We need an electric pallet stopper for customers who are taking compressed air off their assembly lines. It stands up in front of a pallet, stops it softly, then drops so the pallet can run on. Stroke is 30 mm at 30 mm/s. The worst pallet is 120 kg arriving at 40 m/min, and up to 400 kg can queue against it while the conveyor keeps running; take friction as 0.1. Light pallets of 25 kg must also push it fully home. Side guides keep the pallets square. A stopped pallet shouldn't be pushed back more than 2 mm. Expect six stops a minute in a dry, slightly dusty hall.

It hangs under our existing cross plates, which are open in the middle, on four M8 screws on a 73 mm square. The mounting face can be 105 mm square at most. There is 170 mm of depth below the plate, and 170 mm downstream of the stopper's centre, cables included. Pallet undersides run 90 mm above the mounting face, and I want at least 5 mm of air when the stopper is down. Keep it under 3.5 kg so one fitter can hold it overhead.

Supply is 24 V DC, and the drive electronics stay in the line cabinet. If power fails it must stay where it is, and someone must be able to lower it by hand. Some customers will add their own switches for up and down, or for the pallet's presence, so leave places for them. We'd sell about 400 a year and want to build it for around 500 euros. Processes and suppliers are up to you.

**Design reasoning**

**What a pallet does to the stopper**

The 120 kg pallet at 0.667 m/s carries ½ × 120 × 0.667² = 26.7 J. A 3 mm rubber buffer would turn that into a mean force of about 9 kN. I want 2 kN, so the contact point must give way by about 15 mm. The conveyor pushes with 118 N meanwhile, which brings the energy to 28.4 J.

The queue pushes with 400 × 9.81 × 0.1 = 390 N, and the stopper must come down against it.

**A lever that turns the blow downward**

A shock absorber lying in the pallet's path would hang a body about 70 mm long across the head. I stand it upright inside the lifting rod and let the pallet swing a lever onto it. The rollers sit 38.5 mm from the pivot and the absorber 23 mm. A 23.5° swing moves the rollers 14.6 mm and the absorber 9.3 mm of its 10 mm stroke. A 35 J unit then takes 35 × 9.26/10 = 32 J. Its mean force is 28.4 J / 9.3 mm, about 3.1 kN.

The 22 mm absorber sets the rod at 32 mm outside and 22.1 mm inside; a 25 mm rod would have under 1.5 mm of wall. The absorber stands on the piston, and its knurled cap sets the damping from above.

Its 20 N return spring leaves 20 × 23/38 = 12 N at the rollers. That pushes a 25 kg pallet back wherever friction falls below 0.05, so a small pin rises behind a step in the lever once the lever is home. A sheet stirrup and spring lift the pin. After about 26 mm of lowering, the stirrup's tab meets a bolt on the flange and draws the pin out.

**Motor beside the body, screw without a brake**

A motor in line under the screw is the simplest drive. The motor and encoder are 62.5 mm long and would replace a 26 mm belt box, so the depth grows from 153.5 to at least 190 mm. That breaks the 170 mm limit. The motor therefore stands downstream of the body, with a 1:1 belt: 20-tooth pulleys, a 65-tooth belt at 3 mm pitch, 67.5 mm between centres.

A ball screw would need less torque, but it runs back under load and needs a brake, which costs money and height. A trapezoidal Tr8 x 1.5 screw has a lead angle of 3.8°. Greased steel on bronze at 0.1 has a friction angle near 6°, so it holds by itself. At 1,200 rpm it gives 30 mm/s. A screwdriver slot in its foot, behind a 6 mm hole in the cover, lowers the rod by hand.

**Force to come down under a queue**

The rod runs in a PTFE-lined bush in the flange and on a wear ring at the piston's foot, 52.5 mm apart when raised. The rollers are then 118 mm above the bush's centre. The queue puts 390 × 118/52.5 = 880 N on the wear ring and 1,270 N on the bush. Greased PTFE at 0.08 drags 172 N; wiper and rollers bring my estimate to 210 N. As the rod drops, the guides move apart and the load falls.

The 42 mm stepper is taken at 0.2 N m at full speed. At 33% screw efficiency that is 2π × 0.2 × 0.33/0.0015, about 270 N. At half speed, 0.4 N m gives 550 N. A geared servo would have more margin, but the cost aim favours the plain stepper.

Two angular contact bearings carry the screw's thrust. Their steel cap stands 0.5 mm clear of the block, so it always clamps the outer rings. The nut drives the piston through four springs and four shoulder screws with 2 mm of float. The axis homes upward into these springs and takes zero from the encoder's index.

**Rod, piston and head**

In the 2 kN blow, the rod at the bush's centre sees 2,000 × 118 = 236 N m. Measured through its 24 mm internal thread, that is about 108 MPa, against a yield of about 305 MPa for normalised C45 steel. Fatigue at the thread root, under the peak force, is still to be worked out. The rod is ground and hard chromed for the bush and wiper.

The piston is 6061 aluminium, turned, with a 26 mm pilot in the rod's foot. The head holder and lever have ears, slots and cams that would waste much bar, so both are investment cast and then machined where they fit. The lever is 42CrMo4, because its tail strikes the absorber. An 8 mm guide rod in the holder's fork stops the head turning.

**A body made for 400 a year**

The tube has one section along its whole length: bore, bolt cores, air passages and switch grooves. It is sawn from its own 6063 extrusion, about 36 m a year. Flange, bearing block, belt box and motor plate are milled from 6061, which needs no tooling and keeps the mass down. Pins, screw and collars are turned; the cover and stirrup are laser cut.

A ring magnet on the piston works switches in the tube's grooves. Two M8 x 1 threads in the head's ears take pallet sensors. Motor with encoder, absorber, belt, bearings, bushes, wiper and fasteners are bought.

**Cables**

Two 4.4 mm cables leave the motor, one for the windings and one for the encoder. They end in different keyed plugs, four and ten poles, so they cannot be swapped. The motor's driver is not in the unit.

**Building and servicing it**

Bearings and screw go into the block, and the cap closes them. The piston group is run onto the screw, and the tube drops over it, followed by the flange. Screw pulley, belt box and motor group come next. The belt slips on from below with the motor plate slack; one screw then tensions it. Head, guide rod, absorber, lever and lock go on last.

The belt is reached through the cover's four screws. The absorber lifts out upward once its set screw is loosened and the lever pin drawn.

**Check against the brief**

- Stroke 30 mm: met, with 1 mm of overtravel.
- 30 mm/s against the queue: 270 N available for an estimated 210 N; to be tested. Dry guides would force half speed and miss this, so a greasing interval must be set or a stronger motor fitted.
- 120 kg at 40 m/min: met on energy, 32 J for 28.4 J. The peak force is to be tested.
- 25 kg pallet: its 24.5 N gives 0.79 N m at the lever, against 0.46 N m from the return spring. Met; the damping setting is to be tested.
- Push-back within 2 mm: to be tested. The lock's step leaves 1.6 mm of play at the rollers, and play in the bushes can bring that close to 2 mm. If the summed tolerances exceed it, the step must move closer.
- Six stops a minute: 2.8 W into the absorber; heat and wear to be tested. The wiper against dust is part of that test.
- Mounting: met, 73 mm square, flange 94 x 93 mm (limit 105).
- Depth: met, 153.5 mm of 170. Downstream: met, about 150 mm of 170 at the cable bend.
- Air under pallets: met, 9.7 mm for the 5 mm asked, even with the lever still upright.
- Mass: about 3.0 kg, estimated; to be weighed.
- 24 V supply, with electronics in the cabinet: met.
- Holding without power and lowering by hand: met by the screw, though the slot is reached only from below.
- Customers' switches: met, by grooves and threads.
- 500 euros: not costed; parts and assembly are still to be priced. The plain stepper, brakeless screw and tool-free plates serve it.

Two weak spots remain. If one roller took the whole blow, 2,000 N × 14 mm would put about 1,080 N on the guide rod and bend it, so the side guides matter. The buyer must tell us how much skew they allow; unless that keeps the load shared, the guide rod must be thicker. At the relief under the rod's head thread, bending alone is 155 MPa and tightening adds about 136 MPa. Together, 291 MPa, they nearly reach C45's yield, before notch and peak force. That joint relies on its shoulder sharing the load, and needs a stronger steel or a thicker wall, then a blow test.

design.py (build123d, millimetres) builds the pieces and their assembly, and ends with product, the parts list, where each made piece names the folder of its shop programs. Its other words: bodies: what moves as one, the first standing still; joins: how the copies of a body hold; joints: a tree, each at 0 in the pose drawn; after: joints that move first; holds_by: the pair that keeps a setting, or hand, or load; stops: copies that meet at the end of a range; couples: gears, screws, belts and cables; followers: pushed along until they touch; springs: their two ends; cables: drawn only; order: each copy with the way it comes from, and how far; show: about six seconds of the product at work; stands: false if it is held, hung or bolted down; mounted: what a wall, door or bench holds; pushed: stays until it is moved on; carries: the load of its use; yearly: how many are made in a year; spec: the ratings, loads, sizes and flows of such a product; drives: what moves each axis; tools: tool points with their payload. Part 1 of 3:

FILE: design.py
"""Electric pallet stopper, size 50, 30 mm stroke, with shock absorber and lever lock.

The rod stands on the z axis, raised. Pallets arrive from +x; the motor is at -x.
"""

from math import acos, atan2, cos, degrees, dist, hypot, pi, radians, sin, sqrt, tan

from build123d import *


STROKE, OVERTRAVEL = 30, 1  # the nut has this much left above the bearing cap
EDGE, LEAD_IN = 0.3, 0.5  # broken edges; chamfers at bores and spigots
PLAY = 0.04  # off the shaft, in running and locating fits
BUSH_PRESS, BUSH_FREE = 0.05, 0.07  # oversize of a bush, outside and in its bore; pressed in, it runs with 0.05 of play
PITCH = {2.5: 0.45, 3: 0.5, 4: 0.7, 5: 0.8, 6: 1, 8: 1.25}  # ISO metric coarse
CLEAR = {3: 3.4, 4: 4.5, 6: 6.4, 8: 9}  # clearance holes
CAP_HEAD = {3: (5.5, 2.5), 4: (7, 3), 8: (13, 6)}  # ISO 4762: head, key
SINK_D = 6.8  # countersink for ISO 10642 M3
M3_BORE_D, M3_BORE_H = 6, 3.5  # counterbore for ISO 4762 M3

# Section that tube, bearing block and belt box share
BODY_X, BODY_Y = 31, 32
BODY_SWEEP, BODY_DROP = 12, 3.5  # the long sides curve in at the corners
RIB_X, RIB_ROOT, RIB_TIP, RIB_R, RIB_ROOT_R = 39, 15.5, 12, 2, 3.2
BORE_D, BOLT_SQUARE = 50, 46

# Belt drive, 3 mm pitch, 1:1
BELT_PITCH, BELT_TEETH, BELT_W, BELT_BACK, BELT_TOOTH_D = 3, 65, 9, 1.2, 1.8
PULLEY_TEETH, PULLEY_D, PULLEY_W, PULLEY_Z = 20, 18.34, 9.8, 5
TOOTH_GAP, TOOTH_DEPTH, TOOTH_R = 2.1, 1.4, 0.25
RIM_D, RIM_T, HUB_D, HUB_H, SHAFT_D = 23, 1, 15, 7, 5
STAKE_D, STAKE_BORE, STAKE_HEAD_D, STAKE_HEAD_H = 13, 11, 14.2, 0.6
KEY_W, KEY_L, KEY_Z, KEY_SINK = 2, 8, 13, 1.2
PULLEY_H = PULLEY_W + RIM_T + HUB_H
HUB_SCREW_Z, HUB_SCREW_L, SHAFT_FLAT = PULLEY_H - HUB_H / 2, 5, 2
MOTOR_X = -(BELT_TEETH - PULLEY_TEETH) * BELT_PITCH / 2

# Belt box
BOX_END, BOX_H, BOX_R = -101, 26, 4
DECK_END, DECK_H, DECK_WALL, DECK_R, DECK_EDGE = -33, 32.5, 2, 3.2, 0.8
ROOM_X, ROOM_W, ROOM_H, ROOM_R = (-90, 21.5), 55, 19.5, 6.5
WINDOW_X, WINDOW_W = (-90, -53), 27
PILOT_D, PILOT_PLAY, PILOT_H, BOX_SCREW_R = 24, 0.25, 2, 17
COVER_X, COVER_W, COVER_T, COVER_R, COVER_GAP = (-99, 29.5), 59, 2.5, 10, 0.2
RELEASE_D, RELEASE_SLOT, RELEASE_DEPTH = 6, 1, 1.5  # manual release: hole in the cover, slot in the screw's foot
COVER_SCREWS = [(x, y) for x in (-94, 24.8) for y in (-15, 15)]
TENSION_Z, TENSION_BORE_D, TENSION_BORE_H, TENSION_TRAVEL = 19, 8, 4.5, 4

# Motor plate and tension block
PLATE_L, PLATE_W, PLATE_T, PLATE_R = 58, 59.6, 6, 4
PLATE_SCREWS, PLATE_SINK_D, PLATE_BORE = (20, 47), 4.6, 22.2
PULL_X, PULL_L, PULL_W, PULL_H, PULL_SCREWS = -17, 7, 22, 11, 14

# Stepper with encoder; its face is NEMA 17
MOTOR_W, MOTOR_HOLES, MOTOR_PILOT_D, MOTOR_PILOT_H, MOTOR_SHAFT_L, MOTOR_TAP = 42, 31, 22, 2, 24, 4.5
STACK_Z, MOTOR_H, ENCODER_H = (9.5, 36.5), 46.5, 16
BELL_CORNER, STACK_CORNER, STACK_W, STACK_PACKS, SEAM = 4, 7, 41.7, 12, 0.3
ROTOR_D = 26
ENCODER_SCREWS, ENCODER_SCREW_Z = 34.5, 12.5
TERMINAL_X, TERMINAL_W, TERMINAL_Z, TERMINAL_SEAM_Z, TERMINAL_SCREW_Z = -37, 28, -10, -3, 5.5
TERMINAL_SCREWS = [(-34, -11.2), (-34, 11.2)]
SCALLOP_W, SCALLOP_R = 13, 3.2
CABLE_D, CABLE_Y, CABLE_Z, SLEEVE_D, SLEEVE_L = 4.4, 5, -5.5, 7, 15
MOTOR_PLUG, ENCODER_PLUG = (18, 10, 9), (14, 13, 6)  # one is too high and the other too wide for the wrong socket
PLUG_X, PLUG_Y = -62, (41, 55)
MOTOR_Z = BOX_H + PLATE_T
ENCODER_Z = MOTOR_Z + MOTOR_H

# Bearing block
BLOCK_H, RIB_RUN_OUT = 19, 6.5
NOTCH_W, NOTCH_H, NOTCH_BACK_R, NOTCH_R = 34, 9.3, 27, 4.2
BEARING_BORE, BEARING_D, BEARING_W, SHOULDER_D, SHOULDER_H = 6, 17, 6, 15, 3  # two 706A, back to back
CAP_D, CAP_BORE, CAP_SEAT_D, CAP_SCREW_R, SPIGOT_H = 44.8, 14, 45, 18, 2
CAP_GAP = 0.5  # under the cap, so that it clamps the bearings' outer rings
BOLT_BORE_D, BOLT_BORE_H = 13.5, 8.5
DUCT_X, DUCT_W, DUCT_DEPTH = 18, 4, 1.5  # lets the room under the piston breathe
CAP_T = BLOCK_H - SHOULDER_H - 2 * BEARING_W
CAP_FLOOR = BLOCK_H - CAP_T - CAP_GAP
BEARING_Z = BOX_H + SHOULDER_H
CAP_Z = BEARING_Z + 2 * BEARING_W

# Tube
TUBE_L, TUBE_TAP = 91, 20
GROOVE_AT, GROOVE_MOUTH, GROOVE_W, GROOVE_LIP, GROOVE_DEPTH = 14, 5.4, 6.6, 1.5, 5  # for magnetic switches
VENT_D, VENT_Z = 3, 76
AIRWAY_X, AIRWAY_D = 32.5, 4
TUBE_Z = BOX_H + BLOCK_H

# Flange
FLANGE_W, FLANGE_T, FLANGE_SWEEP, FLANGE_DROP = 93, 17.5, 10, 3
MOUNT_SQUARE, MOUNT_BORE_D, MOUNT_BORE_H = 73, 14, 5  # for ISO 4762 M8, from either face
PAD_T, PAD_W, PAD_H = 1, 53, 16
PAD_R = 3.2  # run-out at the ends of the port pad
PORT_D, PORT_PITCH, PORT_CORE, PORT_GAP, PORT_TAP, PORT_DEPTH = 9.728, 0.907, 8.8, 17, 8, 15  # 1/8 pipe thread, parallel
PORT_SINK_D = 11
GUIDE_R, GUIDE_D, GUIDE_H, GUIDE_SLOT = 26, 8, 56.5, 1.5
GUIDE_SEAT, GUIDE_STUD, GUIDE_TAP, GUIDE_RELIEF_D, GUIDE_RELIEF_W = 8, 8.5, 10, 4.6, 1.5  # the seat takes the bending
WIPER_MOUTH, WIPER_RIM = 37, 1.5  # the rim that keeps the wiper in
WIPER_D, WIPER_W, WIPER_H, WIPER_SQUEEZE = 40, 5, 6.5, 0.6  # groove for a 32 x 40 x 5 / 6.5 wiper
NECK_H, BUSH_D, BUSH_L, BUSH_TOP, SPRING_WASHER_T = 12, 36, 20, 9.5, 2
RELIEF_X, RELIEF_Y, RELIEF_H, RELIEF_R = (1, 23), (33, 43), 6, 3.2  # pockets in the underside
FLANGE_Z = TUBE_Z + TUBE_L
FLANGE_TOP = FLANGE_Z + FLANGE_T
FLANGE_BORE_H = 8 + SPRING_WASHER_T
GUIDE_L = GUIDE_SEAT + GUIDE_H
WIPER_Z = FLANGE_T - WIPER_RIM - WIPER_W

# Lead screw and nut, Tr8 x 1.5
SCREW_D, LEAD, SCREW_ROOT, NUT_BORE, NUT_ROOT, FLANK, BACKLASH = 8, 1.5, 6.2, 6.5, 8.3, 15, 0.08
SCREW_UP, SCREW_DOWN, SCREW_COLLAR_D, SCREW_COLLAR_H, SCREW_RELIEF, CENTRE_DEPTH = 52.5, 35, 9.5, 1.5, 3, 1.5
RING_D, RING_H, RING_FLATS, RING_NOSE, RING_PITCH, RING_SCREW_L = 14, 5.5, 12, 0.5, 0.75, 4
NUT_FLANGE_D, NUT_FLANGE_T, NUT_D, NUT_L, NUT_SCREW_R, NUT_TAP = 30, 5, 15, 18, 11, 8
NUT_Z = TUBE_Z + STROKE + OVERTRAVEL
NUT_PHASE = (CAP_Z + SCREW_COLLAR_H + SCREW_RELIEF + LEAD / 2 - NUT_Z) % LEAD  # its groove meets the screw's ridge

# Spring coupling and piston
CONNECTOR_D, CONNECTOR_H, FLOAT, COUPLING_SQUARE = 36, 20, 2, 18
STUD_D, STUD_L, STUD_THREAD, STUD_HOLE, STUD_HEAD_BORE = 4, 16, 7, 4.2, 7.5
COIL_D, COIL_WIRE, COIL_FITTED, COIL_FREE, COIL_POCKET = 6.4, 0.8, 10, 13, 7
PISTON_D, PISTON_H, PISTON_ROOM_D, PISTON_TOP, SKIRT = 49.5, 33.5, 40, 57.5, 2.5
PISTON_FLATS, PISTON_FLAT_H = 46, 8
PISTON_PILOT_D, PISTON_PILOT_L, ROOT_R = 26, 8, 1
PISTON_THREAD, FINE_PITCH, THREAD_RUN_OUT = 24, 1.5, 2.3
PISTON_HOLE_D, PISTON_HOLE_H, CROSS_HOLE_D, CROSS_HOLE_Z = 11, 47, 6, 29
BAND_D, BAND_W, BAND_Z = 46, 6, 1.5
MAGNET_D, MAGNET_BORE, MAGNET_T, KEEPER_H, KEEPER_LIP, KEEPER_BORE = 49, 40, 4, 6, 2, 26.2
MAGNET_SEAT_D, MAGNET_RELIEF_W = MAGNET_BORE - 0.1, 2.5  # the seat stands over the skirt, and has a round relief at its root
CUSHION_D, CUSHION_BORE, CUSHION_T = 48, 31.2, 2
CONNECTOR_Z = NUT_Z + NUT_FLANGE_T
PISTON_Z = CONNECTOR_Z - SKIRT
MAGNET_RELIEF_D = MAGNET_SEAT_D - 2 * ROOT_R
PISTON_ROOM_H = SKIRT + CONNECTOR_H + FLOAT
PISTON_THREAD_Z = PISTON_H + MAGNET_T + PISTON_PILOT_L + THREAD_RUN_OUT
COIL_TOP = PISTON_Z + PISTON_ROOM_H
KEEPER_Z = PISTON_Z + PISTON_H + MAGNET_T

# Lever holder; heights from the underside of its collar
HOLDER_Z = FLANGE_Z + 48.8
HOLDER_W, HOLDER_FRONT, CAST_R = 38, 34.3, 0.8
COLLAR_D, COLLAR_SEAT = 37, 5
TABLE_Z, CHIN_Z, FLOOR_Z = (6, 16), 8, 18.7
FORK_X, FORK_W, FORK_SLOT, FORK_ROOT = -31, 19, 8.1, -20.3
WING_X, WING_W, WING_ARC = -19.5, 30, (-15, -4)
EAR_BACK, EAR_KNEE, EAR_R, EAR_ROOT_R, EAR_GAP, CAP_ROOM_R = 12.5, 33, 7, 2.5, 20.1, 14.5
PIVOT_X, PIVOT_H, SENSOR_H, SENSOR_SINK_D = 23, 31, 49, 9  # the ears take M8 x 1 inductive sensors
EAR_LEAD_IN, LOCK_LIP_D = 0.8, 5.5  # the lock bushes stop on a lip
LOCK_X, LOCK_H, BOSS_R, BOSS_T = 15, 11, 4, 0.5
TICK_R, TICK_L, TICK_W, TICK_DEPTH, TICKS = 15.5, 2.6, 1.2, 0.4, (90, 135, 180, 225, 270)
CAP_LOCK_ANGLE, CAP_LOCK_H, CAP_LOCK_FACE, CAP_LOCK_SPOT, CAP_LOCK_BOSS = 56, 18.4, 20, 4.5, 7
PIVOT_Z = HOLDER_Z + PIVOT_H
LOCK_Z = HOLDER_Z + LOCK_H

# Rod
ROD_D = 32
ROD_BORE, ROD_THREAD, ROD_THREAD_L, ROD_RELIEF_D, ROD_RELIEF_W = 22.1, 28, 10.5, 26, 2.5
ROD_SEAT, ROD_TAP = 9, 21  # for the piston's pilot and thread
DOG_W, DOG_DEPTH, DOG_ANGLES = 5, 3, (45, 135)  # notches in its top end for a face spanner
ROD_Z = KEEPER_Z + KEEPER_LIP
ROD_L = HOLDER_Z + COLLAR_SEAT - ROD_Z

# Lever at rest; places are (x, z) from its pivot
ARM, ARM_LEAN, SWING, FOLD = 38.5, 32.9, 23.5, 31
LEVER_W, LEVER_SLOT, LEVER_EDGE, TIP_R = 19.8, 8.1, 0.4, 6
TAIL, TAIL_R, TAIL_SLOPE, TAIL_FACE = (-33, 5), 2, 14, 22
HEEL = (10, -2.8)
CAM_R, CAM_ARC, STEP_FLOOR, STEP_RELIEF = 9.6, (-26, 34), 8.4, 2
STEP_AT = {-1: 1.9, 1: 1.6}  # from the pin's axis, for lock and free passage; the lock's step is past the pin before the tail lands
SPRING_ROOF = [(-14, -3), (-3, 10), (9, 17), (21, 12)]
YOKE_FLOOR = [(-2, 29), (22, 15)]
RECESS_DEPTH, HUB_R = 2, 9
RECESSES = [[(-31.5, 5.2), (-4.8, 21.2), (14.7, 10.9), (8, -2), (0, -2.6)], [(-0.6, 23.6), (11, 30.3), (21, 23.3), (16.6, 14.4)]]
LEVER_PIN_D, LEVER_PIN_L = 8, 47
LEVER_BUSH_D, LEVER_BUSH_L, BUSH_FLANGE_D, BUSH_FLANGE_T, BUSH_RECESS_D = 10, 9.5, 13, 1, 13.2  # the bushes carry the spring
ROLLER_D, ROLLER_W, ROLLER_GAP, ROLLER_R = 20, 8, 20, 1.2
ROLLER_PIN_D, ROLLER_PIN_L, SHIM_D, SHIM_T = 6, 43, 12, 1
CIRCLIP = {6: (5.7, 0.7, 8.4), 8: (7.6, 0.8, 10.6)}  # DIN 471: groove, thickness, outside
END_PLAY, CAST_PLAY = 0.05, 0.15  # at machined and at cast faces
ROLLER_CLIP_Y = ROLLER_GAP / 2 + ROLLER_W + SHIM_T + 2 * END_PLAY
LEVER_CLIP_Y = HOLDER_W / 2 + CAST_PLAY
LEVER_WIRE, LEVER_COIL_R, LEVER_COIL_PITCH, LEVER_COILS, LEVER_LEG, LEVER_HOOK, LEVER_HOOK_R = 1.1, 5.9, 1.55, 4, 52, 3.4, 2.4

# Shock absorber
ABSORBER_D, ABSORBER_STROKE = 22, 10
STEM_D, STEM_L, TANG_W, TANG_L = 8, 8, 4, 4  # its valve stem is keyed to the piston, and its body turns
KNOB_D, KNOB_BORE, KNURLS, BUTTON_D, BUTTON_R, BUTTON_L = 25, 17, 48, 8.5, 14, 22
ABSORBER_Z = PISTON_Z + PISTON_TOP

# Lock; places on the stirrup are from its pivot, with its web level
SHEET_T, SHEET_R, STIRRUP_TILT = 1.2, 0.6, 8
LOCKED, UNLOCKED = -9, 12.5  # the stirrup's swing from where the cam holds it; the bolt tips it 8 degrees at full stroke
STIRRUP_Y = (-23.2, 19.9)  # inner faces of the legs
STIRRUP_L, STIRRUP_TOP, STIRRUP_WAIST, STIRRUP_EYE, STIRRUP_HOLE, STIRRUP_R = 17, 3.7, -2.8, 3.7, 4.9, 2
WEB_BACK, WEB_Z, WEB_SLOT, WEB_SLOT_END, WEB_RELIEF = 5.8, -5.5, 2.7, 12.5, 0.6
TAB_W, TAB_Z, TAB_Y = 5, -9.8, -33
LUG_X, LUG_Z, LUG_Y = (11.5, 14.5), 4.4, -20.2
LOCK_PIN_Y, LOCK_PIN_D, LOCK_BUSH_D, LOCK_BUSH_L = 6.3, 5, 7, 10
LOCK_TIP_D, LOCK_TIP_L, LOCK_NECK_D, LOCK_NECK_L, LOCK_FOOT, LOCK_SEAT_D = 3, 2, 2.5, 2, 1.8, 3
SLEEVE_OD, SLEEVE_BORE, SLEEVE_HEAD_D, SLEEVE_HEAD_T, SLEEVE_LENGTHS = 4.7, 3.1, 7, 1, (5.2, 1.9)
LOCK_WIRE, LOCK_COIL_R, LOCK_COIL_PITCH, LOCK_COILS, LOCK_HOOK, LOCK_HOOK_R, LOCK_HOOK_X = 0.5, 3, 1, 2, 2, 1.2, -5.7
UNLOCK_D, UNLOCK_T, UNLOCK_HEAD, UNLOCK_L = 12, 2.2, 4, 16
BOSS_Y = HOLDER_W / 2 + BOSS_T

CUT = Mode.SUBTRACT
UP, DOWN = (0, 0, 1), (0, 0, -1)
ON_BASE = (Align.CENTER, Align.CENTER, Align.MIN)


# ---------------------------------------------------------------- places worked out from the sizes

def polar(r, angle, centre=(0, 0)):
    return centre[0] + r * cos(radians(angle)), centre[1] + r * sin(radians(angle))


def swung(point, angle):
    return polar(hypot(*point), degrees(atan2(point[1], point[0])) + angle)


def tangent(a, ra, b, rb):
    """The ends of the line that touches two circles, on the left of the way from a to b."""
    side = degrees(atan2(b[1] - a[1], b[0] - a[0]) + acos((ra - rb) / dist(a, b)))
    return polar(ra, side, a), polar(rb, side, b)


def heading(a, b):
    return degrees(atan2(b[1] - a[1], b[0] - a[0]))


def grid(dx, dy, x=0):
    return [(x + i * dx / 2, j * dy / 2) for i, j in ((-1, -1), (1, -1), (1, 1), (-1, 1))]


def cross(r, start=0):
    return [polar(r, start + a) for a in (0, 90, 180, 270)]


BOLTS = grid(BOLT_SQUARE, BOLT_SQUARE)
MOUNTS = grid(MOUNT_SQUARE, MOUNT_SQUARE)
STUDS = grid(COUPLING_SQUARE, COUPLING_SQUARE)
AIRWAYS = [(AIRWAY_X, -PORT_GAP / 2), (AIRWAY_X, PORT_GAP / 2)]
LOCK_PINS = [(PIVOT_X, -LOCK_PIN_Y), (PIVOT_X, LOCK_PIN_Y)]
ROLLER_AT = polar(ARM, 90 - ARM_LEAN)
KNOB_TOP = PIVOT_Z + swung(TAIL, SWING)[1] - TAIL_R  # the tail lands here at the end of its swing
BUTTON_TOP = PIVOT_Z + TAIL[1] + (TAIL[0] + PIVOT_X) * tan(radians(TAIL_SLOPE)) - (TAIL_R + BUTTON_R) / cos(radians(TAIL_SLOPE)) + BUTTON_R
LOCK_TOUCH_X = PIVOT_X - sqrt(LOCK_SEAT_D**2 - WEB_SLOT**2) / 2  # where the web lifts the lock pin
LOCK_TOUCH_Z = LOCK_Z + (WEB_Z + SHEET_T) / cos(radians(STIRRUP_TILT)) - (LOCK_TOUCH_X - LOCK_X) * tan(radians(STIRRUP_TILT))
LOCK_PIN_L = round(PIVOT_Z - CAM_R - LOCK_TOUCH_Z, 2)  # from its seat to its tip

# Lever spring: one leg lies on the holder's front edge, the other under the roof of the lever's slot
LEVER_LEG_IN = tangent((HOLDER_FRONT - PIVOT_X, FLOOR_Z - PIVOT_H), -LEVER_WIRE / 2, (0, 0), LEVER_COIL_R)
ROOF_SLOPE = heading(*SPRING_ROOF[1:3])
LEG_TO_ROOF = radians(LEVER_LEG - ROOF_SLOPE)
LEVER_LEG_L = (swung(SPRING_ROOF[1], -ROOF_SLOPE)[1] - (LEVER_COIL_R + LEVER_WIRE / 2) * cos(LEG_TO_ROOF)) / sin(LEG_TO_ROOF)
LEVER_WRAP = 360 * LEVER_COILS + heading(*LEVER_LEG_IN) - LEVER_LEG
LEVER_COIL_Y = LEVER_COIL_PITCH * LEVER_WRAP / 720

# Lock spring: one leg hooks under the holder, the other lifts the stirrup's lug
LOCK_LEG_IN = tangent((LOCK_HOOK_X, TABLE_Z[0] - LOCK_H - LOCK_WIRE / 2), 0, (0, 0), LOCK_COIL_R)
LOCK_LEG_OUT = tangent((0, 0), LOCK_COIL_R, swung((LUG_X[1], LUG_Z), -STIRRUP_TILT), -LOCK_WIRE / 2)
LOCK_LEG_L = dist(*LOCK_LEG_OUT) + 1
LOCK_WRAP = 360 * LOCK_COILS + heading(*LOCK_LEG_IN) - heading(*LOCK_LEG_OUT)
LOCK_COIL_Y = -HOLDER_W / 2 - LOCK_HOOK_R


# ---------------------------------------------------------------- features

def disc(d, z0, z1, at=((0, 0),), mode=Mode.ADD):
    with Locations(*[(x, y, z0) for x, y in at]):
        Cylinder(d / 2, z1 - z0, align=ON_BASE, mode=mode)


def hole(d, depth, mouths, into, point=False):
    """Holes from their mouths along into, flat-bottomed or with a 140 degree drill point."""
    with Locations(*[Plane(m, z_dir=into) for m in mouths]):
        Cylinder(d / 2, depth, align=ON_BASE, mode=CUT)
        if point:
            with Locations((0, 0, depth)):
                Cone(d / 2, 0, d / 2 * tan(radians(20)), align=ON_BASE, mode=CUT)


def tapped(m, depth, mouths, into, pitches=3):
    """Blind threads, drilled so many pitches deeper."""
    hole(m, depth, mouths, into)
    hole(m - PITCH[m], depth + pitches * PITCH[m], mouths, into, point=True)


def countersink(d, mouths, into):
    with Locations(*[Plane(m, z_dir=into) for m in mouths]):
        Cone(d / 2, 1, d / 2 - 1, align=ON_BASE, mode=CUT)


def level(places, z):
    return [(x, y, z) for x, y in places]


def rims(part, *circles, at=((0, 0),)):
    """The level round edges with these (diameter, height)."""
    return [e for e in part.edges().filter_by(GeomType.CIRCLE)
            if any(abs(2 * e.radius - d) < 1e-3 and (e.arc_center - Vector(x, y, z)).length < 1e-3 for d, z in circles for x, y in at)]


def border(part, z):
    """The outer edges of the largest level face at this height."""
    return part.faces().filter_by(Plane.XY).filter_by_position(Axis.Z, z - 1e-3, z + 1e-3).sort_by(SortBy.AREA)[-1].outer_wire().edges()


def corners(sketch, *places):
    return [v for v in sketch.vertices() if any(dist((v.X, v.Y), p) < 1e-3 for p in places)]


def panel(xs, width, r, y=0):
    with BuildSketch() as s:
        with Locations((sum(xs) / 2, y)):
            RectangleRounded(abs(xs[1] - xs[0]), width, r)
    return s.sketch


def prism(sketch, z0, z1, mode=Mode.ADD):
    extrude(Pos(0, 0, z0) * sketch, z1 - z0, dir=UP, mode=mode)


def across(sketch, y0, y1, mode=Mode.ADD):
    """A side view (x, z), extruded from y0 to y1."""
    extrude(Pos(0, y0, 0) * (Plane.XZ * sketch), y1 - y0, dir=(0, 1, 0), mode=mode)


def ring(bore, d, h, edge=0):
    with BuildPart() as p:
        disc(d, 0, h)
        disc(bore, 0, h, mode=CUT)
        if edge:
            chamfer(p.edges().filter_by(GeomType.CIRCLE), edge)
    return p.part


# ---------------------------------------------------------------- outlines

def swept_square(x, y, sweep, drop):
    """A rectangle whose long sides curve in toward the corners."""
    with BuildSketch() as s:
        with BuildLine():
            Polyline((x, y - drop), (x, 0), (0, 0), (0, y), (x - sweep, y))
            TangentArc((x - sweep, y), (x, y - drop), tangent=(1, 0))
        make_face()
        mirror(about=Plane.YZ)
        mirror(about=Plane.XZ)
    return s.sketch


def body_outline():
    with BuildSketch() as s:
        add(swept_square(BODY_X, BODY_Y, BODY_SWEEP, BODY_DROP))
        Polygon((BODY_X, -RIB_ROOT), (RIB_X, -RIB_TIP), (RIB_X, RIB_TIP), (BODY_X, RIB_ROOT), align=None)
        fillet(corners(s, (RIB_X, -RIB_TIP), (RIB_X, RIB_TIP)), RIB_R)
        fillet(corners(s, (BODY_X, -RIB_ROOT), (BODY_X, RIB_ROOT)), RIB_ROOT_R)
    return s.sketch


def tube_section(bore=BORE_D):
    with BuildSketch() as s:
        add(body_outline())
        for angle, face in ((90, BODY_Y), (180, BODY_X), (270, BODY_Y)):
            with Locations(*[Rot(0, 0, angle) * Pos(face, side * GROOVE_AT) for side in (-1, 1)]):
                Rectangle(2 * GROOVE_LIP + 1, GROOVE_MOUTH, mode=CUT)
                with Locations((-(GROOVE_DEPTH + GROOVE_LIP) / 2, 0)):
                    RectangleRounded(GROOVE_DEPTH - GROOVE_LIP, GROOVE_W, 0.5, mode=CUT)
        Circle(bore / 2, mode=CUT)
        with Locations(*BOLTS):
            Circle(6.8 / 2, mode=CUT)  # core of M8
        with Locations(*AIRWAYS):
            Circle(AIRWAY_D / 2, mode=CUT)
    return s.sketch


def box_outline():
    with BuildSketch() as s:
        add(swept_square(BODY_X, BODY_Y, BODY_SWEEP, BODY_DROP))
        add(panel((BOX_END, 0), 2 * BODY_Y, BOX_R))
    return s.sketch


def deck_outline():
    return panel((BOX_END, DECK_END), 2 * BODY_Y, BOX_R)


def deck_recess():
    return panel((BOX_END + DECK_WALL, DECK_END - DECK_WALL), 2 * (BODY_Y - DECK_WALL), DECK_R)


def cover_outline():
    return panel((COVER_X[0] + COVER_GAP, COVER_X[1] - COVER_GAP), COVER_W - 2 * COVER_GAP, COVER_R - COVER_GAP)


def tension_slots():
    with BuildSketch() as s:
        with Locations(*grid(*PLATE_SCREWS, MOTOR_X)):
            SlotCenterToCenter(TENSION_TRAVEL, CLEAR[4])
    return s.sketch


def switch_notches():
    """Room to slide switches into the tube's side grooves."""
    with BuildSketch() as s:
        Rectangle(NOTCH_W, 2 * BODY_Y + 6 * NOTCH_R)
        Circle(NOTCH_BACK_R, mode=CUT)
        fillet(s.vertices(), NOTCH_R)
    return s.sketch


def flange_outline(pad=False):
    face, run_out = FLANGE_W / 2, sqrt(PAD_R**2 - (PAD_R - PAD_T) ** 2)
    with BuildSketch() as s:
        add(swept_square(face, face, FLANGE_SWEEP, FLANGE_DROP))
        if pad:
            with Locations((face, 0)):
                Rectangle(2 * PAD_T, PAD_W + 2 * run_out)
            with Locations(*[(face + PAD_R, side * (PAD_W / 2 + run_out)) for side in (-1, 1)]):
                Circle(PAD_R, mode=CUT)
    return s.sketch


def flange_reliefs():
    with BuildSketch() as s:
        with Locations(*grid(sum(RELIEF_X), sum(RELIEF_Y))):
            RectangleRounded(RELIEF_X[1] - RELIEF_X[0], RELIEF_Y[1] - RELIEF_Y[0], RELIEF_R)
    return s.sketch


def pulley_outline():
    with BuildSketch() as s:
        Circle(PULLEY_D / 2)
        with PolarLocations(PULLEY_D / 2, PULLEY_TEETH):
            SlotOverall(2 * TOOTH_DEPTH, TOOTH_GAP, mode=CUT)
        fillet([v for v in s.vertices() if hypot(v.X, v.Y) > PULLEY_D / 2 - 1e-3], TOOTH_R)
    return s.sketch


# ---------------------------------------------------------------- body

def make_belt_box():
    with BuildPart() as p:
        prism(box_outline(), 0, BOX_H)
        prism(deck_outline(), BOX_H, DECK_H)
        chamfer(border(p, DECK_H), DECK_EDGE)
        chamfer(border(p, 0), EDGE)
        prism(deck_recess(), BOX_H, DECK_H, CUT)
        prism(panel(COVER_X, COVER_W, COVER_R), 0, COVER_T, CUT)
        prism(panel(ROOM_X, ROOM_W, ROOM_R), 0, ROOM_H, CUT)
        prism(panel(WINDOW_X, WINDOW_W, DECK_R), ROOM_H, BOX_H, CUT)
        prism(tension_slots(), ROOM_H, BOX_H, CUT)
        disc(PILOT_D, ROOM_H, BOX_H, mode=CUT)
        chamfer(rims(p, (PILOT_D, BOX_H)), LEAD_IN)
        disc(CLEAR[4], ROOM_H, BOX_H, cross(BOX_SCREW_R), CUT)
        tapped(3, 7, level(COVER_SCREWS, COVER_T), UP)
        hole(CLEAR[4], ROOM_X[0] - BOX_END, [(BOX_END, 0, TENSION_Z)], (1, 0, 0))
        hole(TENSION_BORE_D, TENSION_BORE_H, [(BOX_END, 0, TENSION_Z)], (1, 0, 0))
    return p.part


def make_belt_cover():
    with BuildPart() as p:
        prism(cover_outline(), 0, COVER_T)
        disc(RELEASE_D, 0, COVER_T, mode=CUT)
        disc(CLEAR[3], 0, COVER_T, COVER_SCREWS, CUT)
        countersink(SINK_D, level(COVER_SCREWS, 0), UP)
    return p.part


def make_bearing_block():
    with BuildPart() as p:
        prism(body_outline(), 0, BLOCK_H)
        chamfer(border(p, 0) + border(p, BLOCK_H), EDGE)
        with BuildSketch(Plane.XZ):
            Polygon((RIB_X - RIB_RUN_OUT, 0), (RIB_X, 0), (RIB_X, RIB_RUN_OUT), align=None)
        extrude(amount=BODY_Y, both=True, mode=CUT)
        disc(PILOT_D - PILOT_PLAY, -PILOT_H, 0)
        disc(BORE_D - PLAY, BLOCK_H, BLOCK_H + SPIGOT_H)
        disc(CAP_SEAT_D, CAP_FLOOR, BLOCK_H + SPIGOT_H, mode=CUT)
        disc(BEARING_D, SHOULDER_H, BLOCK_H, mode=CUT)  # H7 seat for 706A bearings
        disc(SHOULDER_D, -PILOT_H, SHOULDER_H, mode=CUT)
        chamfer(rims(p, (PILOT_D - PILOT_PLAY, -PILOT_H), (BORE_D - PLAY, BLOCK_H + SPIGOT_H), (BEARING_D, CAP_FLOOR)), LEAD_IN)
        prism(switch_notches(), BLOCK_H - NOTCH_H, BLOCK_H, CUT)
        with BuildSketch(Plane.XY.offset(BLOCK_H - DUCT_DEPTH)):
            for x, y in AIRWAYS:
                SlotCenterPoint(((DUCT_X + x) / 2, y), (x, y), DUCT_W)
        extrude(amount=DUCT_DEPTH + SPIGOT_H, mode=CUT)
        disc(CLEAR[8], 0, BLOCK_H, BOLTS, CUT)
        disc(BOLT_BORE_D, 0, BOLT_BORE_H, BOLTS, CUT)
        tapped(4, 8, level(cross(BOX_SCREW_R), 0), UP)
        tapped(3, 8, level(cross(CAP_SCREW_R, 45), CAP_FLOOR), DOWN)
    return p.part


def make_tube():
    with BuildPart() as p:
        prism(tube_section(), 0, TUBE_L)
        chamfer(rims(p, (BORE_D, 0), (BORE_D, TUBE_L)), LEAD_IN)
        hole(8, TUBE_TAP, level(BOLTS, 0), UP)
        hole(8, TUBE_TAP, level(BOLTS, TUBE_L), DOWN)
        hole(VENT_D, RIB_X, [(RIB_X, 0, VENT_Z)], (-1, 0, 0))
    return p.part


def make_flange():
    ports = [(FLANGE_W / 2 + PAD_T, y, FLANGE_T / 2) for _, y in AIRWAYS]
    with BuildPart() as p:
        prism(flange_outline(), 0, FLANGE_T)
        chamfer(border(p, FLANGE_T), LEAD_IN)
        prism(flange_outline(pad=True), 0, PAD_H)
        disc(BORE_D - PLAY, -NECK_H, 0)
        disc(ROD_D + 1, -NECK_H, FLANGE_T, mode=CUT)
        disc(BUSH_D, -NECK_H, BUSH_TOP, mode=CUT)
        disc(WIPER_MOUTH, WIPER_Z, FLANGE_T, mode=CUT)
        disc(WIPER_D, WIPER_Z, WIPER_Z + WIPER_W, mode=CUT)
        chamfer(rims(p, (BORE_D - PLAY, -NECK_H), (BUSH_D, -NECK_H)), LEAD_IN)
        chamfer(rims(p, (WIPER_MOUTH, FLANGE_T)), EDGE)
        prism(flange_reliefs(), 0, RELIEF_H, CUT)
        disc(CLEAR[8], 0, FLANGE_T, MOUNTS + BOLTS, CUT)
        disc(MOUNT_BORE_D, 0, MOUNT_BORE_H, MOUNTS, CUT)
        disc(MOUNT_BORE_D, FLANGE_T - MOUNT_BORE_H, FLANGE_T, MOUNTS, CUT)
        disc(MOUNT_BORE_D, FLANGE_T - FLANGE_BORE_H, FLANGE_T, BOLTS, CUT)
        disc(GUIDE_D, FLANGE_T - GUIDE_SEAT, FLANGE_T, cross(GUIDE_R), CUT)  # four seats: the head can face any side
        tapped(6, GUIDE_TAP, level(cross(GUIDE_R), FLANGE_T - GUIDE_SEAT), DOWN, pitches=1.5)
        chamfer(rims(p, (MOUNT_BORE_D, FLANGE_T), at=MOUNTS + BOLTS) + rims(p, (GUIDE_D, FLANGE_T), at=cross(GUIDE_R)), EDGE)
        hole(PORT_D, PORT_TAP, ports, (-1, 0, 0))
        hole(PORT_CORE, PORT_DEPTH, ports, (-1, 0, 0), point=True)
        countersink(PORT_SINK_D, ports, (-1, 0, 0))
        disc(AIRWAY_D, 0, FLANGE_T / 2, AIRWAYS, CUT)
    return p.part


def make_rod_bush():
    return ring(ROD_D + BUSH_FREE, BUSH_D + BUSH_PRESS, BUSH_L, LEAD_IN)


def make_wiper():
    lip, heel, seat, back = ROD_D / 2 - WIPER_SQUEEZE, ROD_D / 2 + 0.5, WIPER_D / 2 + 0.05, WIPER_W - 0.2
    with BuildPart() as p:
        with BuildSketch(Plane.XZ):
            Polygon((heel, 0), (seat, 0), (seat, back), (heel + 1, back), (lip + 1, WIPER_H), (lip, WIPER_H), (lip, WIPER_H - 0.7), (heel, back - 1), align=None)
        revolve(axis=Axis.Z)
    return p.part


def make_guide_rod():
    with BuildPart() as p:
        disc(GUIDE_D - PLAY, 0, GUIDE_L)
        disc(GUIDE_RELIEF_D, -GUIDE_RELIEF_W, 0)
        disc(6, -GUIDE_STUD, -GUIDE_RELIEF_W)
        chamfer(rims(p, (GUIDE_D - PLAY, GUIDE_L), (6, -GUIDE_STUD)), 0.7)
        chamfer(rims(p, (GUIDE_D - PLAY, 0)), EDGE)
        with Locations((0, 0, GUIDE_L)):
            Box(GUIDE_SLOT, GUIDE_D, 2 * GUIDE_SLOT, mode=CUT)
    return p.part


def make_unlock_washer():
    with BuildPart() as p:
        disc(UNLOCK_D, 0, UNLOCK_T)
        chamfer(rims(p, (UNLOCK_D, UNLOCK_T)), EDGE)
        disc(CLEAR[6], 0, UNLOCK_T, mode=CUT)
    return p.part


# ---------------------------------------------------------------- motor and belt

def motor_section(width, corner):
    with BuildSketch() as s:
        Rectangle(width, width)
        chamfer(s.vertices(), corner)
        fillet(s.vertices(), 2)
    return s.sketch


def make_motor_stator():
    pack = (STACK_Z[1] - STACK_Z[0]) / STACK_PACKS
    with BuildPart() as p:
        prism(motor_section(MOTOR_W, BELL_CORNER), 0, STACK_Z[0])
        prism(motor_section(STACK_W - SEAM, STACK_CORNER), *STACK_Z)
        with BuildSketch(*[Plane.XY.offset(STACK_Z[0] + SEAM / 2 + i * pack) for i in range(STACK_PACKS)]):  # laminations
            add(motor_section(STACK_W, STACK_CORNER))
        extrude(amount=pack - SEAM)
        prism(motor_section(MOTOR_W, BELL_CORNER), STACK_Z[1], MOTOR_H)
        chamfer(border(p, MOTOR_H), EDGE)
        disc(MOTOR_PILOT_D - PLAY, -MOTOR_PILOT_H, 0)
        disc(SHAFT_D + PLAY, -MOTOR_PILOT_H, MOTOR_H, mode=CUT)
        disc(ROTOR_D + 0.5, STACK_Z[0] - 0.2, STACK_Z[1] + 0.2, mode=CUT)
        hole(3, MOTOR_TAP, level(grid(MOTOR_HOLES, MOTOR_HOLES), 0), UP)
        hole(2.5, 6, level(grid(ENCODER_SCREWS, ENCODER_SCREWS), MOTOR_H), DOWN)
    return p.part


def make_motor_rotor():
    with BuildPart() as p:
        disc(SHAFT_D - 0.01, -MOTOR_SHAFT_L, MOTOR_H - 1)
        chamfer(rims(p, (SHAFT_D - 0.01, -MOTOR_SHAFT_L)), EDGE)
        disc(ROTOR_D, *STACK_Z)
        with Locations((SHAFT_FLAT + 1, 0, -MOTOR_SHAFT_L)):
            Box(2, SHAFT_D, MOTOR_SHAFT_L - 6, align=ON_BASE, mode=CUT)
    return p.part


def make_encoder():
    """The motor's encoder housing, with the terminal box and both cable sleeves."""
    box = (TERMINAL_X, -MOTOR_W / 2)
    with BuildPart() as p:
        prism(motor_section(MOTOR_W, BELL_CORNER - 1.5), 0, ENCODER_H)
        prism(panel((TERMINAL_X, 0), TERMINAL_W, 1), 0, ENCODER_H)
        prism(panel(box, TERMINAL_W, 1), TERMINAL_SEAM_Z, 0)
        prism(panel((box[0] + SEAM, box[1]), TERMINAL_W - 2 * SEAM, 1), TERMINAL_Z, 0)
        prism(panel(box, TERMINAL_W, 1), TERMINAL_Z, TERMINAL_SEAM_Z - SEAM)  # its lid, under the seam
        with BuildSketch(Plane.XY.offset(ENCODER_SCREW_Z)):
            with Locations(*grid(MOTOR_W, MOTOR_W)):
                RectangleRounded(MOTOR_W - TERMINAL_W, MOTOR_W - TERMINAL_W, SCALLOP_R)
        extrude(amount=ENCODER_H, mode=CUT)
        with BuildSketch(Plane.XY.offset(TERMINAL_SCREW_Z)):
            with Locations((TERMINAL_X, -TERMINAL_W / 2), (TERMINAL_X, TERMINAL_W / 2)):
                RectangleRounded(SCALLOP_W, SCALLOP_W, SCALLOP_R)
        extrude(amount=ENCODER_H, mode=CUT)
        fillet(border(p, ENCODER_H), 0.6)
        disc(2.7, 0, ENCODER_H, grid(ENCODER_SCREWS, ENCODER_SCREWS), CUT)
        hole(2.5, 8, level(TERMINAL_SCREWS, TERMINAL_SCREW_Z), DOWN)
        with Locations(*[Plane((TERMINAL_X, y, CABLE_Z), z_dir=(-1, 0, 0)) for y in (-CABLE_Y, CABLE_Y)]):
            Cylinder(SLEEVE_D / 2 - 0.8, SLEEVE_L, align=ON_BASE)
            Cylinder(SLEEVE_D / 2, 2 * (SLEEVE_L - 10))
            with Locations(*[(0, 0, SLEEVE_L - 1.5 - 2.5 * i) for i in range(4)]):
                Cylinder(SLEEVE_D / 2 - 0.2, 1.5, align=ON_BASE)
    return p.part


def plug(size, poles, pitch, keys):
    """Two rows of sockets, and key ribs at these places across its top."""
    length, width, height = size
    with BuildPart() as p:
        prism(panel((0, length), width, 1), 0, height)
        for y in keys:
            prism(panel((length / 2, length - 1), width / 5, 0.5, y), height, height + 1.5)
        with BuildSketch(Plane.YZ.offset(length)):
            with Locations((0, height / 2)), GridLocations(pitch, pitch, poles // 2, 2):
                Circle(pitch / 3)
        extrude(amount=-length / 2, mode=CUT)
    return p.part


def make_motor_plug():
    return plug(MOTOR_PLUG, 4, 4.2, keys=[0])


def make_encoder_plug():
    return plug(ENCODER_PLUG, 10, 2, keys=[-4, 4])


def make_motor_plate():
    screws = grid(MOTOR_HOLES, MOTOR_HOLES)
    with BuildPart() as p:
        prism(panel((-PLATE_L / 2, PLATE_L / 2), PLATE_W, PLATE_R), 0, PLATE_T)
        disc(PLATE_BORE, 0, PLATE_T, mode=CUT)  # NEMA 17 pilot and holes
        chamfer(border(p, PLATE_T) + rims(p, (PLATE_BORE, PLATE_T)), EDGE)
        disc(CLEAR[3], 0, PLATE_T, screws, CUT)
        disc(M3_BORE_D, 0, M3_BORE_H, screws, CUT)
        disc(4, 0, PLATE_T, grid(*PLATE_SCREWS), CUT)
        countersink(PLATE_SINK_D, level(grid(*PLATE_SCREWS), PLATE_T), DOWN)
        disc(3, 0, PLATE_T, [(PULL_X, -PULL_SCREWS / 2), (PULL_X, PULL_SCREWS / 2)], CUT)
    return p.part


def make_tension_block():
    with BuildPart() as p:
        prism(panel((-PULL_L / 2, PULL_L / 2), PULL_W, 1), -PULL_H, 0)
        disc(CLEAR[3], -PULL_H, 0, [(0, -PULL_SCREWS / 2), (0, PULL_SCREWS / 2)], CUT)
        hole(4, PULL_L, [(-PULL_L / 2, 0, TENSION_Z - BOX_H)], (1, 0, 0))
    return p.part


def pulley():
    """Teeth, upper flange and a hub with two set screws."""
    with BuildPart() as p:
        prism(pulley_outline(), 0, PULLEY_W)
        disc(RIM_D, PULLEY_W, PULLEY_W + RIM_T)
        disc(HUB_D, PULLEY_W, PULLEY_H)
        disc(SHAFT_D, 0, PULLEY_H, mode=CUT)
        chamfer(rims(p, (HUB_D, PULLEY_H), (SHAFT_D, PULLEY_H)), EDGE)
        for way in ((1, 0, 0), (0, 1, 0)):
            hole(3, HUB_D, [(0, 0, HUB_SCREW_Z)], way)
    return p.part


def make_motor_pulley(staked=True):
    """Its lip is rolled over the lower flange; before that it stands straight."""
    lip = STAKE_HEAD_H * (STAKE_HEAD_D**2 - STAKE_BORE**2) / (STAKE_D**2 - STAKE_BORE**2)
    with BuildPart() as p:
        add(pulley())
        if staked:
            disc(STAKE_D, -RIM_T, 0)
            disc(STAKE_HEAD_D, -RIM_T - STAKE_HEAD_H, -RIM_T)
        else:
            disc(STAKE_D, -RIM_T - lip, 0)
        disc(STAKE_BORE, -RIM_T - lip, 0, mode=CUT)
    return p.part


def make_pulley_flange():
    return ring(STAKE_D + 0.1, RIM_D, RIM_T)


def make_screw_pulley():
    with BuildPart() as p:
        add(pulley())
        Box(SHAFT_D / 2 + KEY_W / 2, KEY_W, PULLEY_H, align=(Align.MAX, Align.CENTER, Align.MIN), mode=CUT)  # for a 2 x 2 key
    return p.part


def make_key():
    with BuildPart() as p:
        with BuildSketch(Plane.YZ):
            SlotOverall(KEY_L, KEY_W, rotation=90)
        extrude(amount=-KEY_W)
    return p.part


def make_belt():
    span, r = -MOTOR_X, PULLEY_D / 2
    pitch_r = PULLEY_TEETH * BELT_PITCH / 2 / pi
    wrap = PULLEY_TEETH * BELT_PITCH / 2

    def tooth(run):
        """Where a tooth stands, so far along the pitch line."""
        half, run = divmod(run, wrap + span)
        place = Rot(0, 0, degrees(min(run, wrap) / pitch_r) - 90) * Pos(r, max(run - wrap, 0))
        return Pos(-span, 0) * Rot(0, 0, 180) * place if half else place

    with BuildPart() as p:
        with BuildSketch():
            with Locations((-span / 2, 0)):
                SlotCenterToCenter(span, PULLEY_D + 2 * BELT_BACK)
                SlotCenterToCenter(span, PULLEY_D, mode=CUT)
            with Locations(*[tooth(i * BELT_PITCH) for i in range(BELT_TEETH)]):
                SlotOverall(2 * TOOTH_DEPTH - 0.4, BELT_TOOTH_D)
        extrude(amount=BELT_W)
    return p.part


# ---------------------------------------------------------------- screw drive

def groove_width(d, inside=False):
    """Width of the thread's groove at a diameter, in the screw or inside the nut."""
    rise = (d - (SCREW_D - LEAD / 2)) * tan(radians(FLANK))
    return LEAD / 2 - rise if inside else LEAD / 2 + BACKLASH + rise


def thread_turn(root, mouth, inside=False):
    """One right-hand turn of the groove, which starts on +x at z = 0."""
    a, b = groove_width(root, inside) / 2, groove_width(mouth, inside) / 2
    with BuildPart() as p:
        with BuildLine():
            Helix(LEAD, LEAD, root / 2)
        with BuildSketch(Plane.XZ):
            Polygon((root / 2, -a), (mouth / 2, -b), (mouth / 2, b), (root / 2, a), align=None)
        sweep(is_frenet=True)
    return p.part


def make_lead_screw():
    """z = 0 is the collar's face that stands on the bearings."""
    thread_end = -2 * BEARING_W - RING_H
    start = SCREW_COLLAR_H + SCREW_RELIEF
    turn = thread_turn(SCREW_ROOT, SCREW_D + 0.2)
    with BuildPart() as p:
        disc(SHAFT_D - 0.02, -SCREW_DOWN, thread_end)
        disc(BEARING_BORE, thread_end - 0.7, 0)  # ground k5 journal, M6 x 0.75 below it
        disc(SCREW_COLLAR_D, 0, SCREW_COLLAR_H)
        disc(SCREW_ROOT - 0.2, 0, start)
        disc(SCREW_D, start, SCREW_UP)
        chamfer(rims(p, (SHAFT_D - 0.02, -SCREW_DOWN), (BEARING_BORE, thread_end - 0.7)), EDGE)
        chamfer(rims(p, (SCREW_D, SCREW_UP)), LEAD_IN)
        with Locations(Plane((0, 0, SCREW_UP), z_dir=DOWN)):
            Cone(CENTRE_DEPTH * tan(radians(30)), 0, CENTRE_DEPTH, align=ON_BASE, mode=CUT)
        with Locations((KEY_SINK - SHAFT_D / 2, 0, KEY_Z - CAP_Z)):
            add(make_key(), mode=CUT)
        with Locations((0, 0, -SCREW_DOWN)):
            Box(SCREW_D, RELEASE_SLOT, 2 * RELEASE_DEPTH, mode=CUT)
        for i in range(-1, round((SCREW_UP - start) / LEAD) + 1):
            add(Pos(0, 0, start + i * LEAD) * turn, mode=CUT, clean=False)
    return p.part


def make_lead_nut():
    turn = thread_turn(NUT_ROOT, NUT_BORE - 0.2, inside=True)
    with BuildPart() as p:
        disc(NUT_FLANGE_D, 0, NUT_FLANGE_T)
        disc(NUT_D - PLAY, 0, NUT_L)
        disc(NUT_BORE, 0, NUT_L, mode=CUT)
        chamfer(rims(p, (NUT_D - PLAY, NUT_L), (NUT_BORE, 0), (NUT_BORE, NUT_L)), LEAD_IN)
        chamfer(rims(p, (NUT_FLANGE_D, 0)), EDGE)
        disc(CLEAR[3], 0, NUT_FLANGE_T, cross(NUT_SCREW_R), CUT)
        disc(M3_BORE_D, 0, M3_BORE_H, cross(NUT_SCREW_R), CUT)
        for i in range(-1, round(NUT_L / LEAD) + 1):
            add(Pos(0, 0, NUT_PHASE + i * LEAD) * turn, mode=CUT, clean=False)
    return p.part


def make_bearing_inner():
    return ring(BEARING_BORE, 9.7, BEARING_W, 0.2)


def make_bearing_outer():
    with BuildPart() as p:
        add(ring(9.8, BEARING_D, BEARING_W, 0.2))
        for z in (0, BEARING_W - 0.3):  # balls and cage lie below the ring's faces
            disc(13.6, z, z + 0.3, mode=CUT)
    return p.part


def make_bearing_nut():
    with BuildPart() as p:
        disc(RING_D, 0, RING_H - RING_NOSE)
        disc(SCREW_COLLAR_D, 0, RING_H)
        chamfer(rims(p, (RING_D, 0), (RING_D, RING_H - RING_NOSE)), EDGE)
        Box(RING_D + 1, RING_FLATS, RING_H, align=ON_BASE, mode=Mode.INTERSECT)
        disc(BEARING_BORE, 0, RING_H, mode=CUT)
        hole(3, RING_D, [(-RING_D / 2, 0, (RING_H - RING_NOSE) / 2)], (1, 0, 0))
    return p.part


def make_bearing_cap():
    with BuildPart() as p:
        disc(CAP_D, 0, CAP_T)
        disc(CAP_BORE, 0, CAP_T, mode=CUT)
        chamfer(rims(p, (CAP_D, 0)), LEAD_IN)
        disc(CLEAR[3], 0, CAP_T, cross(CAP_SCREW_R, 45), CUT)
        countersink(SINK_D, level(cross(CAP_SCREW_R, 45), CAP_T), DOWN)
    return p.part


# ---------------------------------------------------------------- lifting group

def make_connector():
    with BuildPart() as p:
        disc(CONNECTOR_D, 0, CONNECTOR_H)
        disc(NUT_D, 0, CONNECTOR_H, mode=CUT)
        chamfer(rims(p, (CONNECTOR_D, 0), (CONNECTOR_D, CONNECTOR_H), (NUT_D, 0)), LEAD_IN)
        disc(STUD_HOLE, 0, CONNECTOR_H, STUDS, CUT)
        disc(STUD_HEAD_BORE, 0, CONNECTOR_H + FLOAT - STUD_L, STUDS, CUT)
        disc(COIL_POCKET, CONNECTOR_H + FLOAT - COIL_FITTED, CONNECTOR_H, STUDS, CUT)
        tapped(3, NUT_TAP, level(cross(NUT_SCREW_R), 0), UP)
    return p.part

def make_coupling_spring():
    return ring(COIL_D - 2 * COIL_WIRE, COIL_D, COIL_FITTED)


def make_coupling_screw():
    with BuildPart() as p:
        disc(7, 0, 3)
        disc(STUD_D, -STUD_L, 0)
        disc(3, -STUD_L - STUD_THREAD, 0)
        chamfer(rims(p, (7, 3), (3, -STUD_L - STUD_THREAD)), EDGE)
        socket(2, 3, 2)
    return p.part


def tang_slot():
    with BuildSketch() as s:
        SlotCenterToCenter(STEM_D, TANG_W, rotation=90)
    return s.sketch


def make_piston():
    shoulder, pilot = PISTON_H + MAGNET_T, PISTON_PILOT_D - PLAY
    with BuildPart() as p:
        disc(PISTON_D, 0, BAND_Z)
        disc(BAND_D, BAND_Z, BAND_Z + BAND_W)
        disc(PISTON_D, BAND_Z + BAND_W, PISTON_H)
        disc(MAGNET_SEAT_D, PISTON_H, shoulder)
        with BuildSketch(Plane.XZ):  # relief of the magnet seat
            with Locations((MAGNET_RELIEF_D / 2, PISTON_H)):
                RectangleRounded(PISTON_D, MAGNET_RELIEF_W, ROOT_R, align=Align.MIN)
        revolve(axis=Axis.Z, mode=CUT)
        disc(pilot, shoulder, shoulder + PISTON_PILOT_L)
        disc(PISTON_THREAD, shoulder, PISTON_TOP)
        disc(PISTON_ROOM_D, 0, PISTON_ROOM_H, mode=CUT)
        fillet(rims(p, (pilot, shoulder)), ROOT_R)
        chamfer(rims(p, (pilot, shoulder + PISTON_PILOT_L)), LEAD_IN)
        chamfer(rims(p, (PISTON_D, 0), (PISTON_D, PISTON_H), (PISTON_ROOM_D, 0), (MAGNET_SEAT_D, shoulder)), LEAD_IN)
        chamfer(rims(p, (PISTON_THREAD, PISTON_TOP)), 1)
        with Locations(*[(0, side * (PISTON_FLATS + PISTON_D) / 2, PISTON_H - PISTON_FLAT_H) for side in (-1, 1)]):
            Box(PISTON_D, PISTON_D, PISTON_FLAT_H, align=ON_BASE, mode=CUT)  # for a 46 mm spanner
        hole(PISTON_HOLE_D, PISTON_HOLE_H, [(0, 0, 0)], UP, point=True)
        prism(tang_slot(), PISTON_TOP - TANG_L - 0.5, PISTON_TOP, CUT)
        hole(CROSS_HOLE_D, PISTON_D, [(0, 0, CROSS_HOLE_Z)], (-1, 0, 0))  # vents the screw's hole
        tapped(3, STUD_THREAD + 1, level(STUDS, PISTON_ROOM_H), UP)
    return p.part


def make_wear_ring():
    with BuildPart() as p:
        add(ring(BAND_D, BORE_D - 2 * PLAY, BAND_W - 0.1))
        Box(BORE_D, 1.5, BAND_W, align=(Align.MIN, Align.CENTER, Align.MIN), mode=CUT)  # split, to spring over the piston
    return p.part


def make_magnet():
    return ring(MAGNET_BORE, MAGNET_D, MAGNET_T, EDGE)


def make_magnet_holder():
    with BuildPart() as p:
        disc(PISTON_D, 0, KEEPER_H)
        disc(KEEPER_BORE, 0, KEEPER_H, mode=CUT)
        disc(ROD_D, KEEPER_LIP, KEEPER_H, mode=CUT)
        chamfer(rims(p, (PISTON_D, KEEPER_H), (ROD_D, KEEPER_H)), EDGE)
        chamfer(rims(p, (KEEPER_BORE, 0)), ROOT_R)  # clears the root of the piston's pilot
    return p.part


def make_cushion_pad():
    return ring(CUSHION_BORE, CUSHION_D, CUSHION_T)


def make_rod():
    d, top = ROD_D - PLAY, ROD_L + ROD_THREAD_L
    with BuildPart() as p:
        disc(d, 0, ROD_L)
        disc(ROD_THREAD, ROD_L, top)
        with BuildSketch(Plane.XZ):  # thread relief
            with Locations((ROD_RELIEF_D / 2, ROD_L)):
                RectangleRounded(ROD_D, ROD_RELIEF_W, ROOT_R, align=Align.MIN)
        revolve(axis=Axis.Z, mode=CUT)
        disc(ROD_BORE, 0, top, mode=CUT)
        disc(PISTON_THREAD - FINE_PITCH, 0, ROD_TAP + 3 * FINE_PITCH, mode=CUT)
        disc(PISTON_THREAD, 0, ROD_TAP, mode=CUT)
        disc(PISTON_PILOT_D, 0, ROD_SEAT, mode=CUT)
        chamfer(rims(p, (d, ROD_L), (ROD_BORE, top)), LEAD_IN)
        chamfer(rims(p, (d, 0), (PISTON_PILOT_D, 0)), EDGE)
        chamfer(rims(p, (ROD_THREAD, top)), 1)
        with Locations(*[Pos(0, 0, top) * Rot(0, 0, angle) for angle in DOG_ANGLES]):
            Box(ROD_D, DOG_W, 2 * DOG_DEPTH, mode=CUT)
    return p.part


def make_absorber():
    base, top = HOLDER_Z + TABLE_Z[1] - ABSORBER_Z, KNOB_TOP - ABSORBER_Z
    with BuildPart() as p:
        disc(ABSORBER_D, 0, base)
        disc(STEM_D + PLAY, 0, STEM_L, mode=CUT)
        disc(KNOB_D, base, top)
        chamfer(rims(p, (ABSORBER_D, 0), (KNOB_D, top)), 0.6)
        disc(KNOB_BORE, top - 2, top, mode=CUT)
        chamfer(rims(p, (KNOB_BORE, top)), LEAD_IN)
        disc(BUTTON_D + PLAY, BUTTON_TOP - ABSORBER_Z - BUTTON_L - ABSORBER_STROKE, top, mode=CUT)
        with Locations((0, -10.3, top)):
            Box(TICK_W, TICK_L, 2 * TICK_DEPTH, mode=CUT)  # index of the damping scale, marked at zero after fitting
        for hand in (-35, 35):  # diamond knurl
            with Locations((0, 0, (base + top) / 2)), PolarLocations(KNOB_D / 2 + 0.25, KNURLS):
                Box(1, 1, 9, rotation=(hand, 0, 45), mode=CUT)
    return p.part


def make_absorber_stem():
    with BuildPart() as p:
        disc(STEM_D, -TANG_L, 0)
        Box(TANG_W - PILOT_PLAY, STEM_D, 2 * TANG_L, mode=Mode.INTERSECT)
        disc(STEM_D, 0, STEM_L)
    return p.part


def make_absorber_plunger():
    with BuildPart() as p:
        with BuildSketch(Plane.XZ):
            with BuildLine():
                side = Polyline((0, 0), (0, -BUTTON_L), (BUTTON_D / 2, -BUTTON_L), (BUTTON_D / 2, sqrt(BUTTON_R**2 - BUTTON_D**2 / 4) - BUTTON_R))
                TangentArc((0, 0), side @ 1, tangent=(1, 0))
            make_face()
        revolve(axis=Axis.Z)
    return p.part


# ---------------------------------------------------------------- head

def table_outline():
    half = [(FORK_X, FORK_W / 2), (WING_X, FORK_W / 2), (WING_X, WING_W / 2), (WING_ARC[0], WING_W / 2)]
    with BuildSketch() as s:
        with BuildLine():
            Polyline((WING_ARC[1], HOLDER_W / 2), (LOCK_X + BOSS_R, HOLDER_W / 2), (LOCK_X + BOSS_R, 0), (FORK_X, 0), *half)
            TangentArc((WING_ARC[1], HOLDER_W / 2), half[-1], tangent=(-1, 0))
        make_face()
        fillet(corners(s, *half), 1.5 * CAST_R)
        mirror(about=Plane.XZ)
    return s.sketch


def ear_outline():
    top, back, front = (PIVOT_X, SENSOR_H), (EAR_BACK, EAR_KNEE), (HOLDER_FRONT, EAR_KNEE)
    rise, fall = tangent(back, 0, top, EAR_R)[1], tangent(top, EAR_R, front, 0)[0]
    with BuildSketch() as s:
        with BuildLine():
            Polyline(rise, back, (EAR_BACK, TABLE_Z[1]), (0, TABLE_Z[1]), (0, CHIN_Z), (HOLDER_FRONT, CHIN_Z), front, fall)
            ThreePointArc(fall, polar(EAR_R, 90, top), rise)
        make_face()
        fillet(corners(s, (EAR_BACK, TABLE_Z[1])), EAR_ROOT_R)
        fillet(corners(s, back, front), 10)
    return s.sketch


def fork_slot(stock=0):
    with BuildSketch() as s:
        SlotCenterPoint((FORK_X, 0), (FORK_ROOT - FORK_SLOT / 2, 0), FORK_SLOT - 2 * stock)
    return s.sketch


def holder_collar():
    """The collar, blended into the table above it."""
    r, top = COLLAR_D / 2, TABLE_Z[0]
    with BuildPart() as p:
        with BuildSketch(Plane.XZ) as s:
            Polygon((0, 0), (r, 0), (r, top), (r + 2 * CAST_R, top), (0, CHIN_Z), align=None)
            fillet(corners(s, (r, top)), CAST_R)
        revolve(axis=Axis.Z)
        prism(table_outline(), 0, CHIN_Z, Mode.INTERSECT)
    return p.part
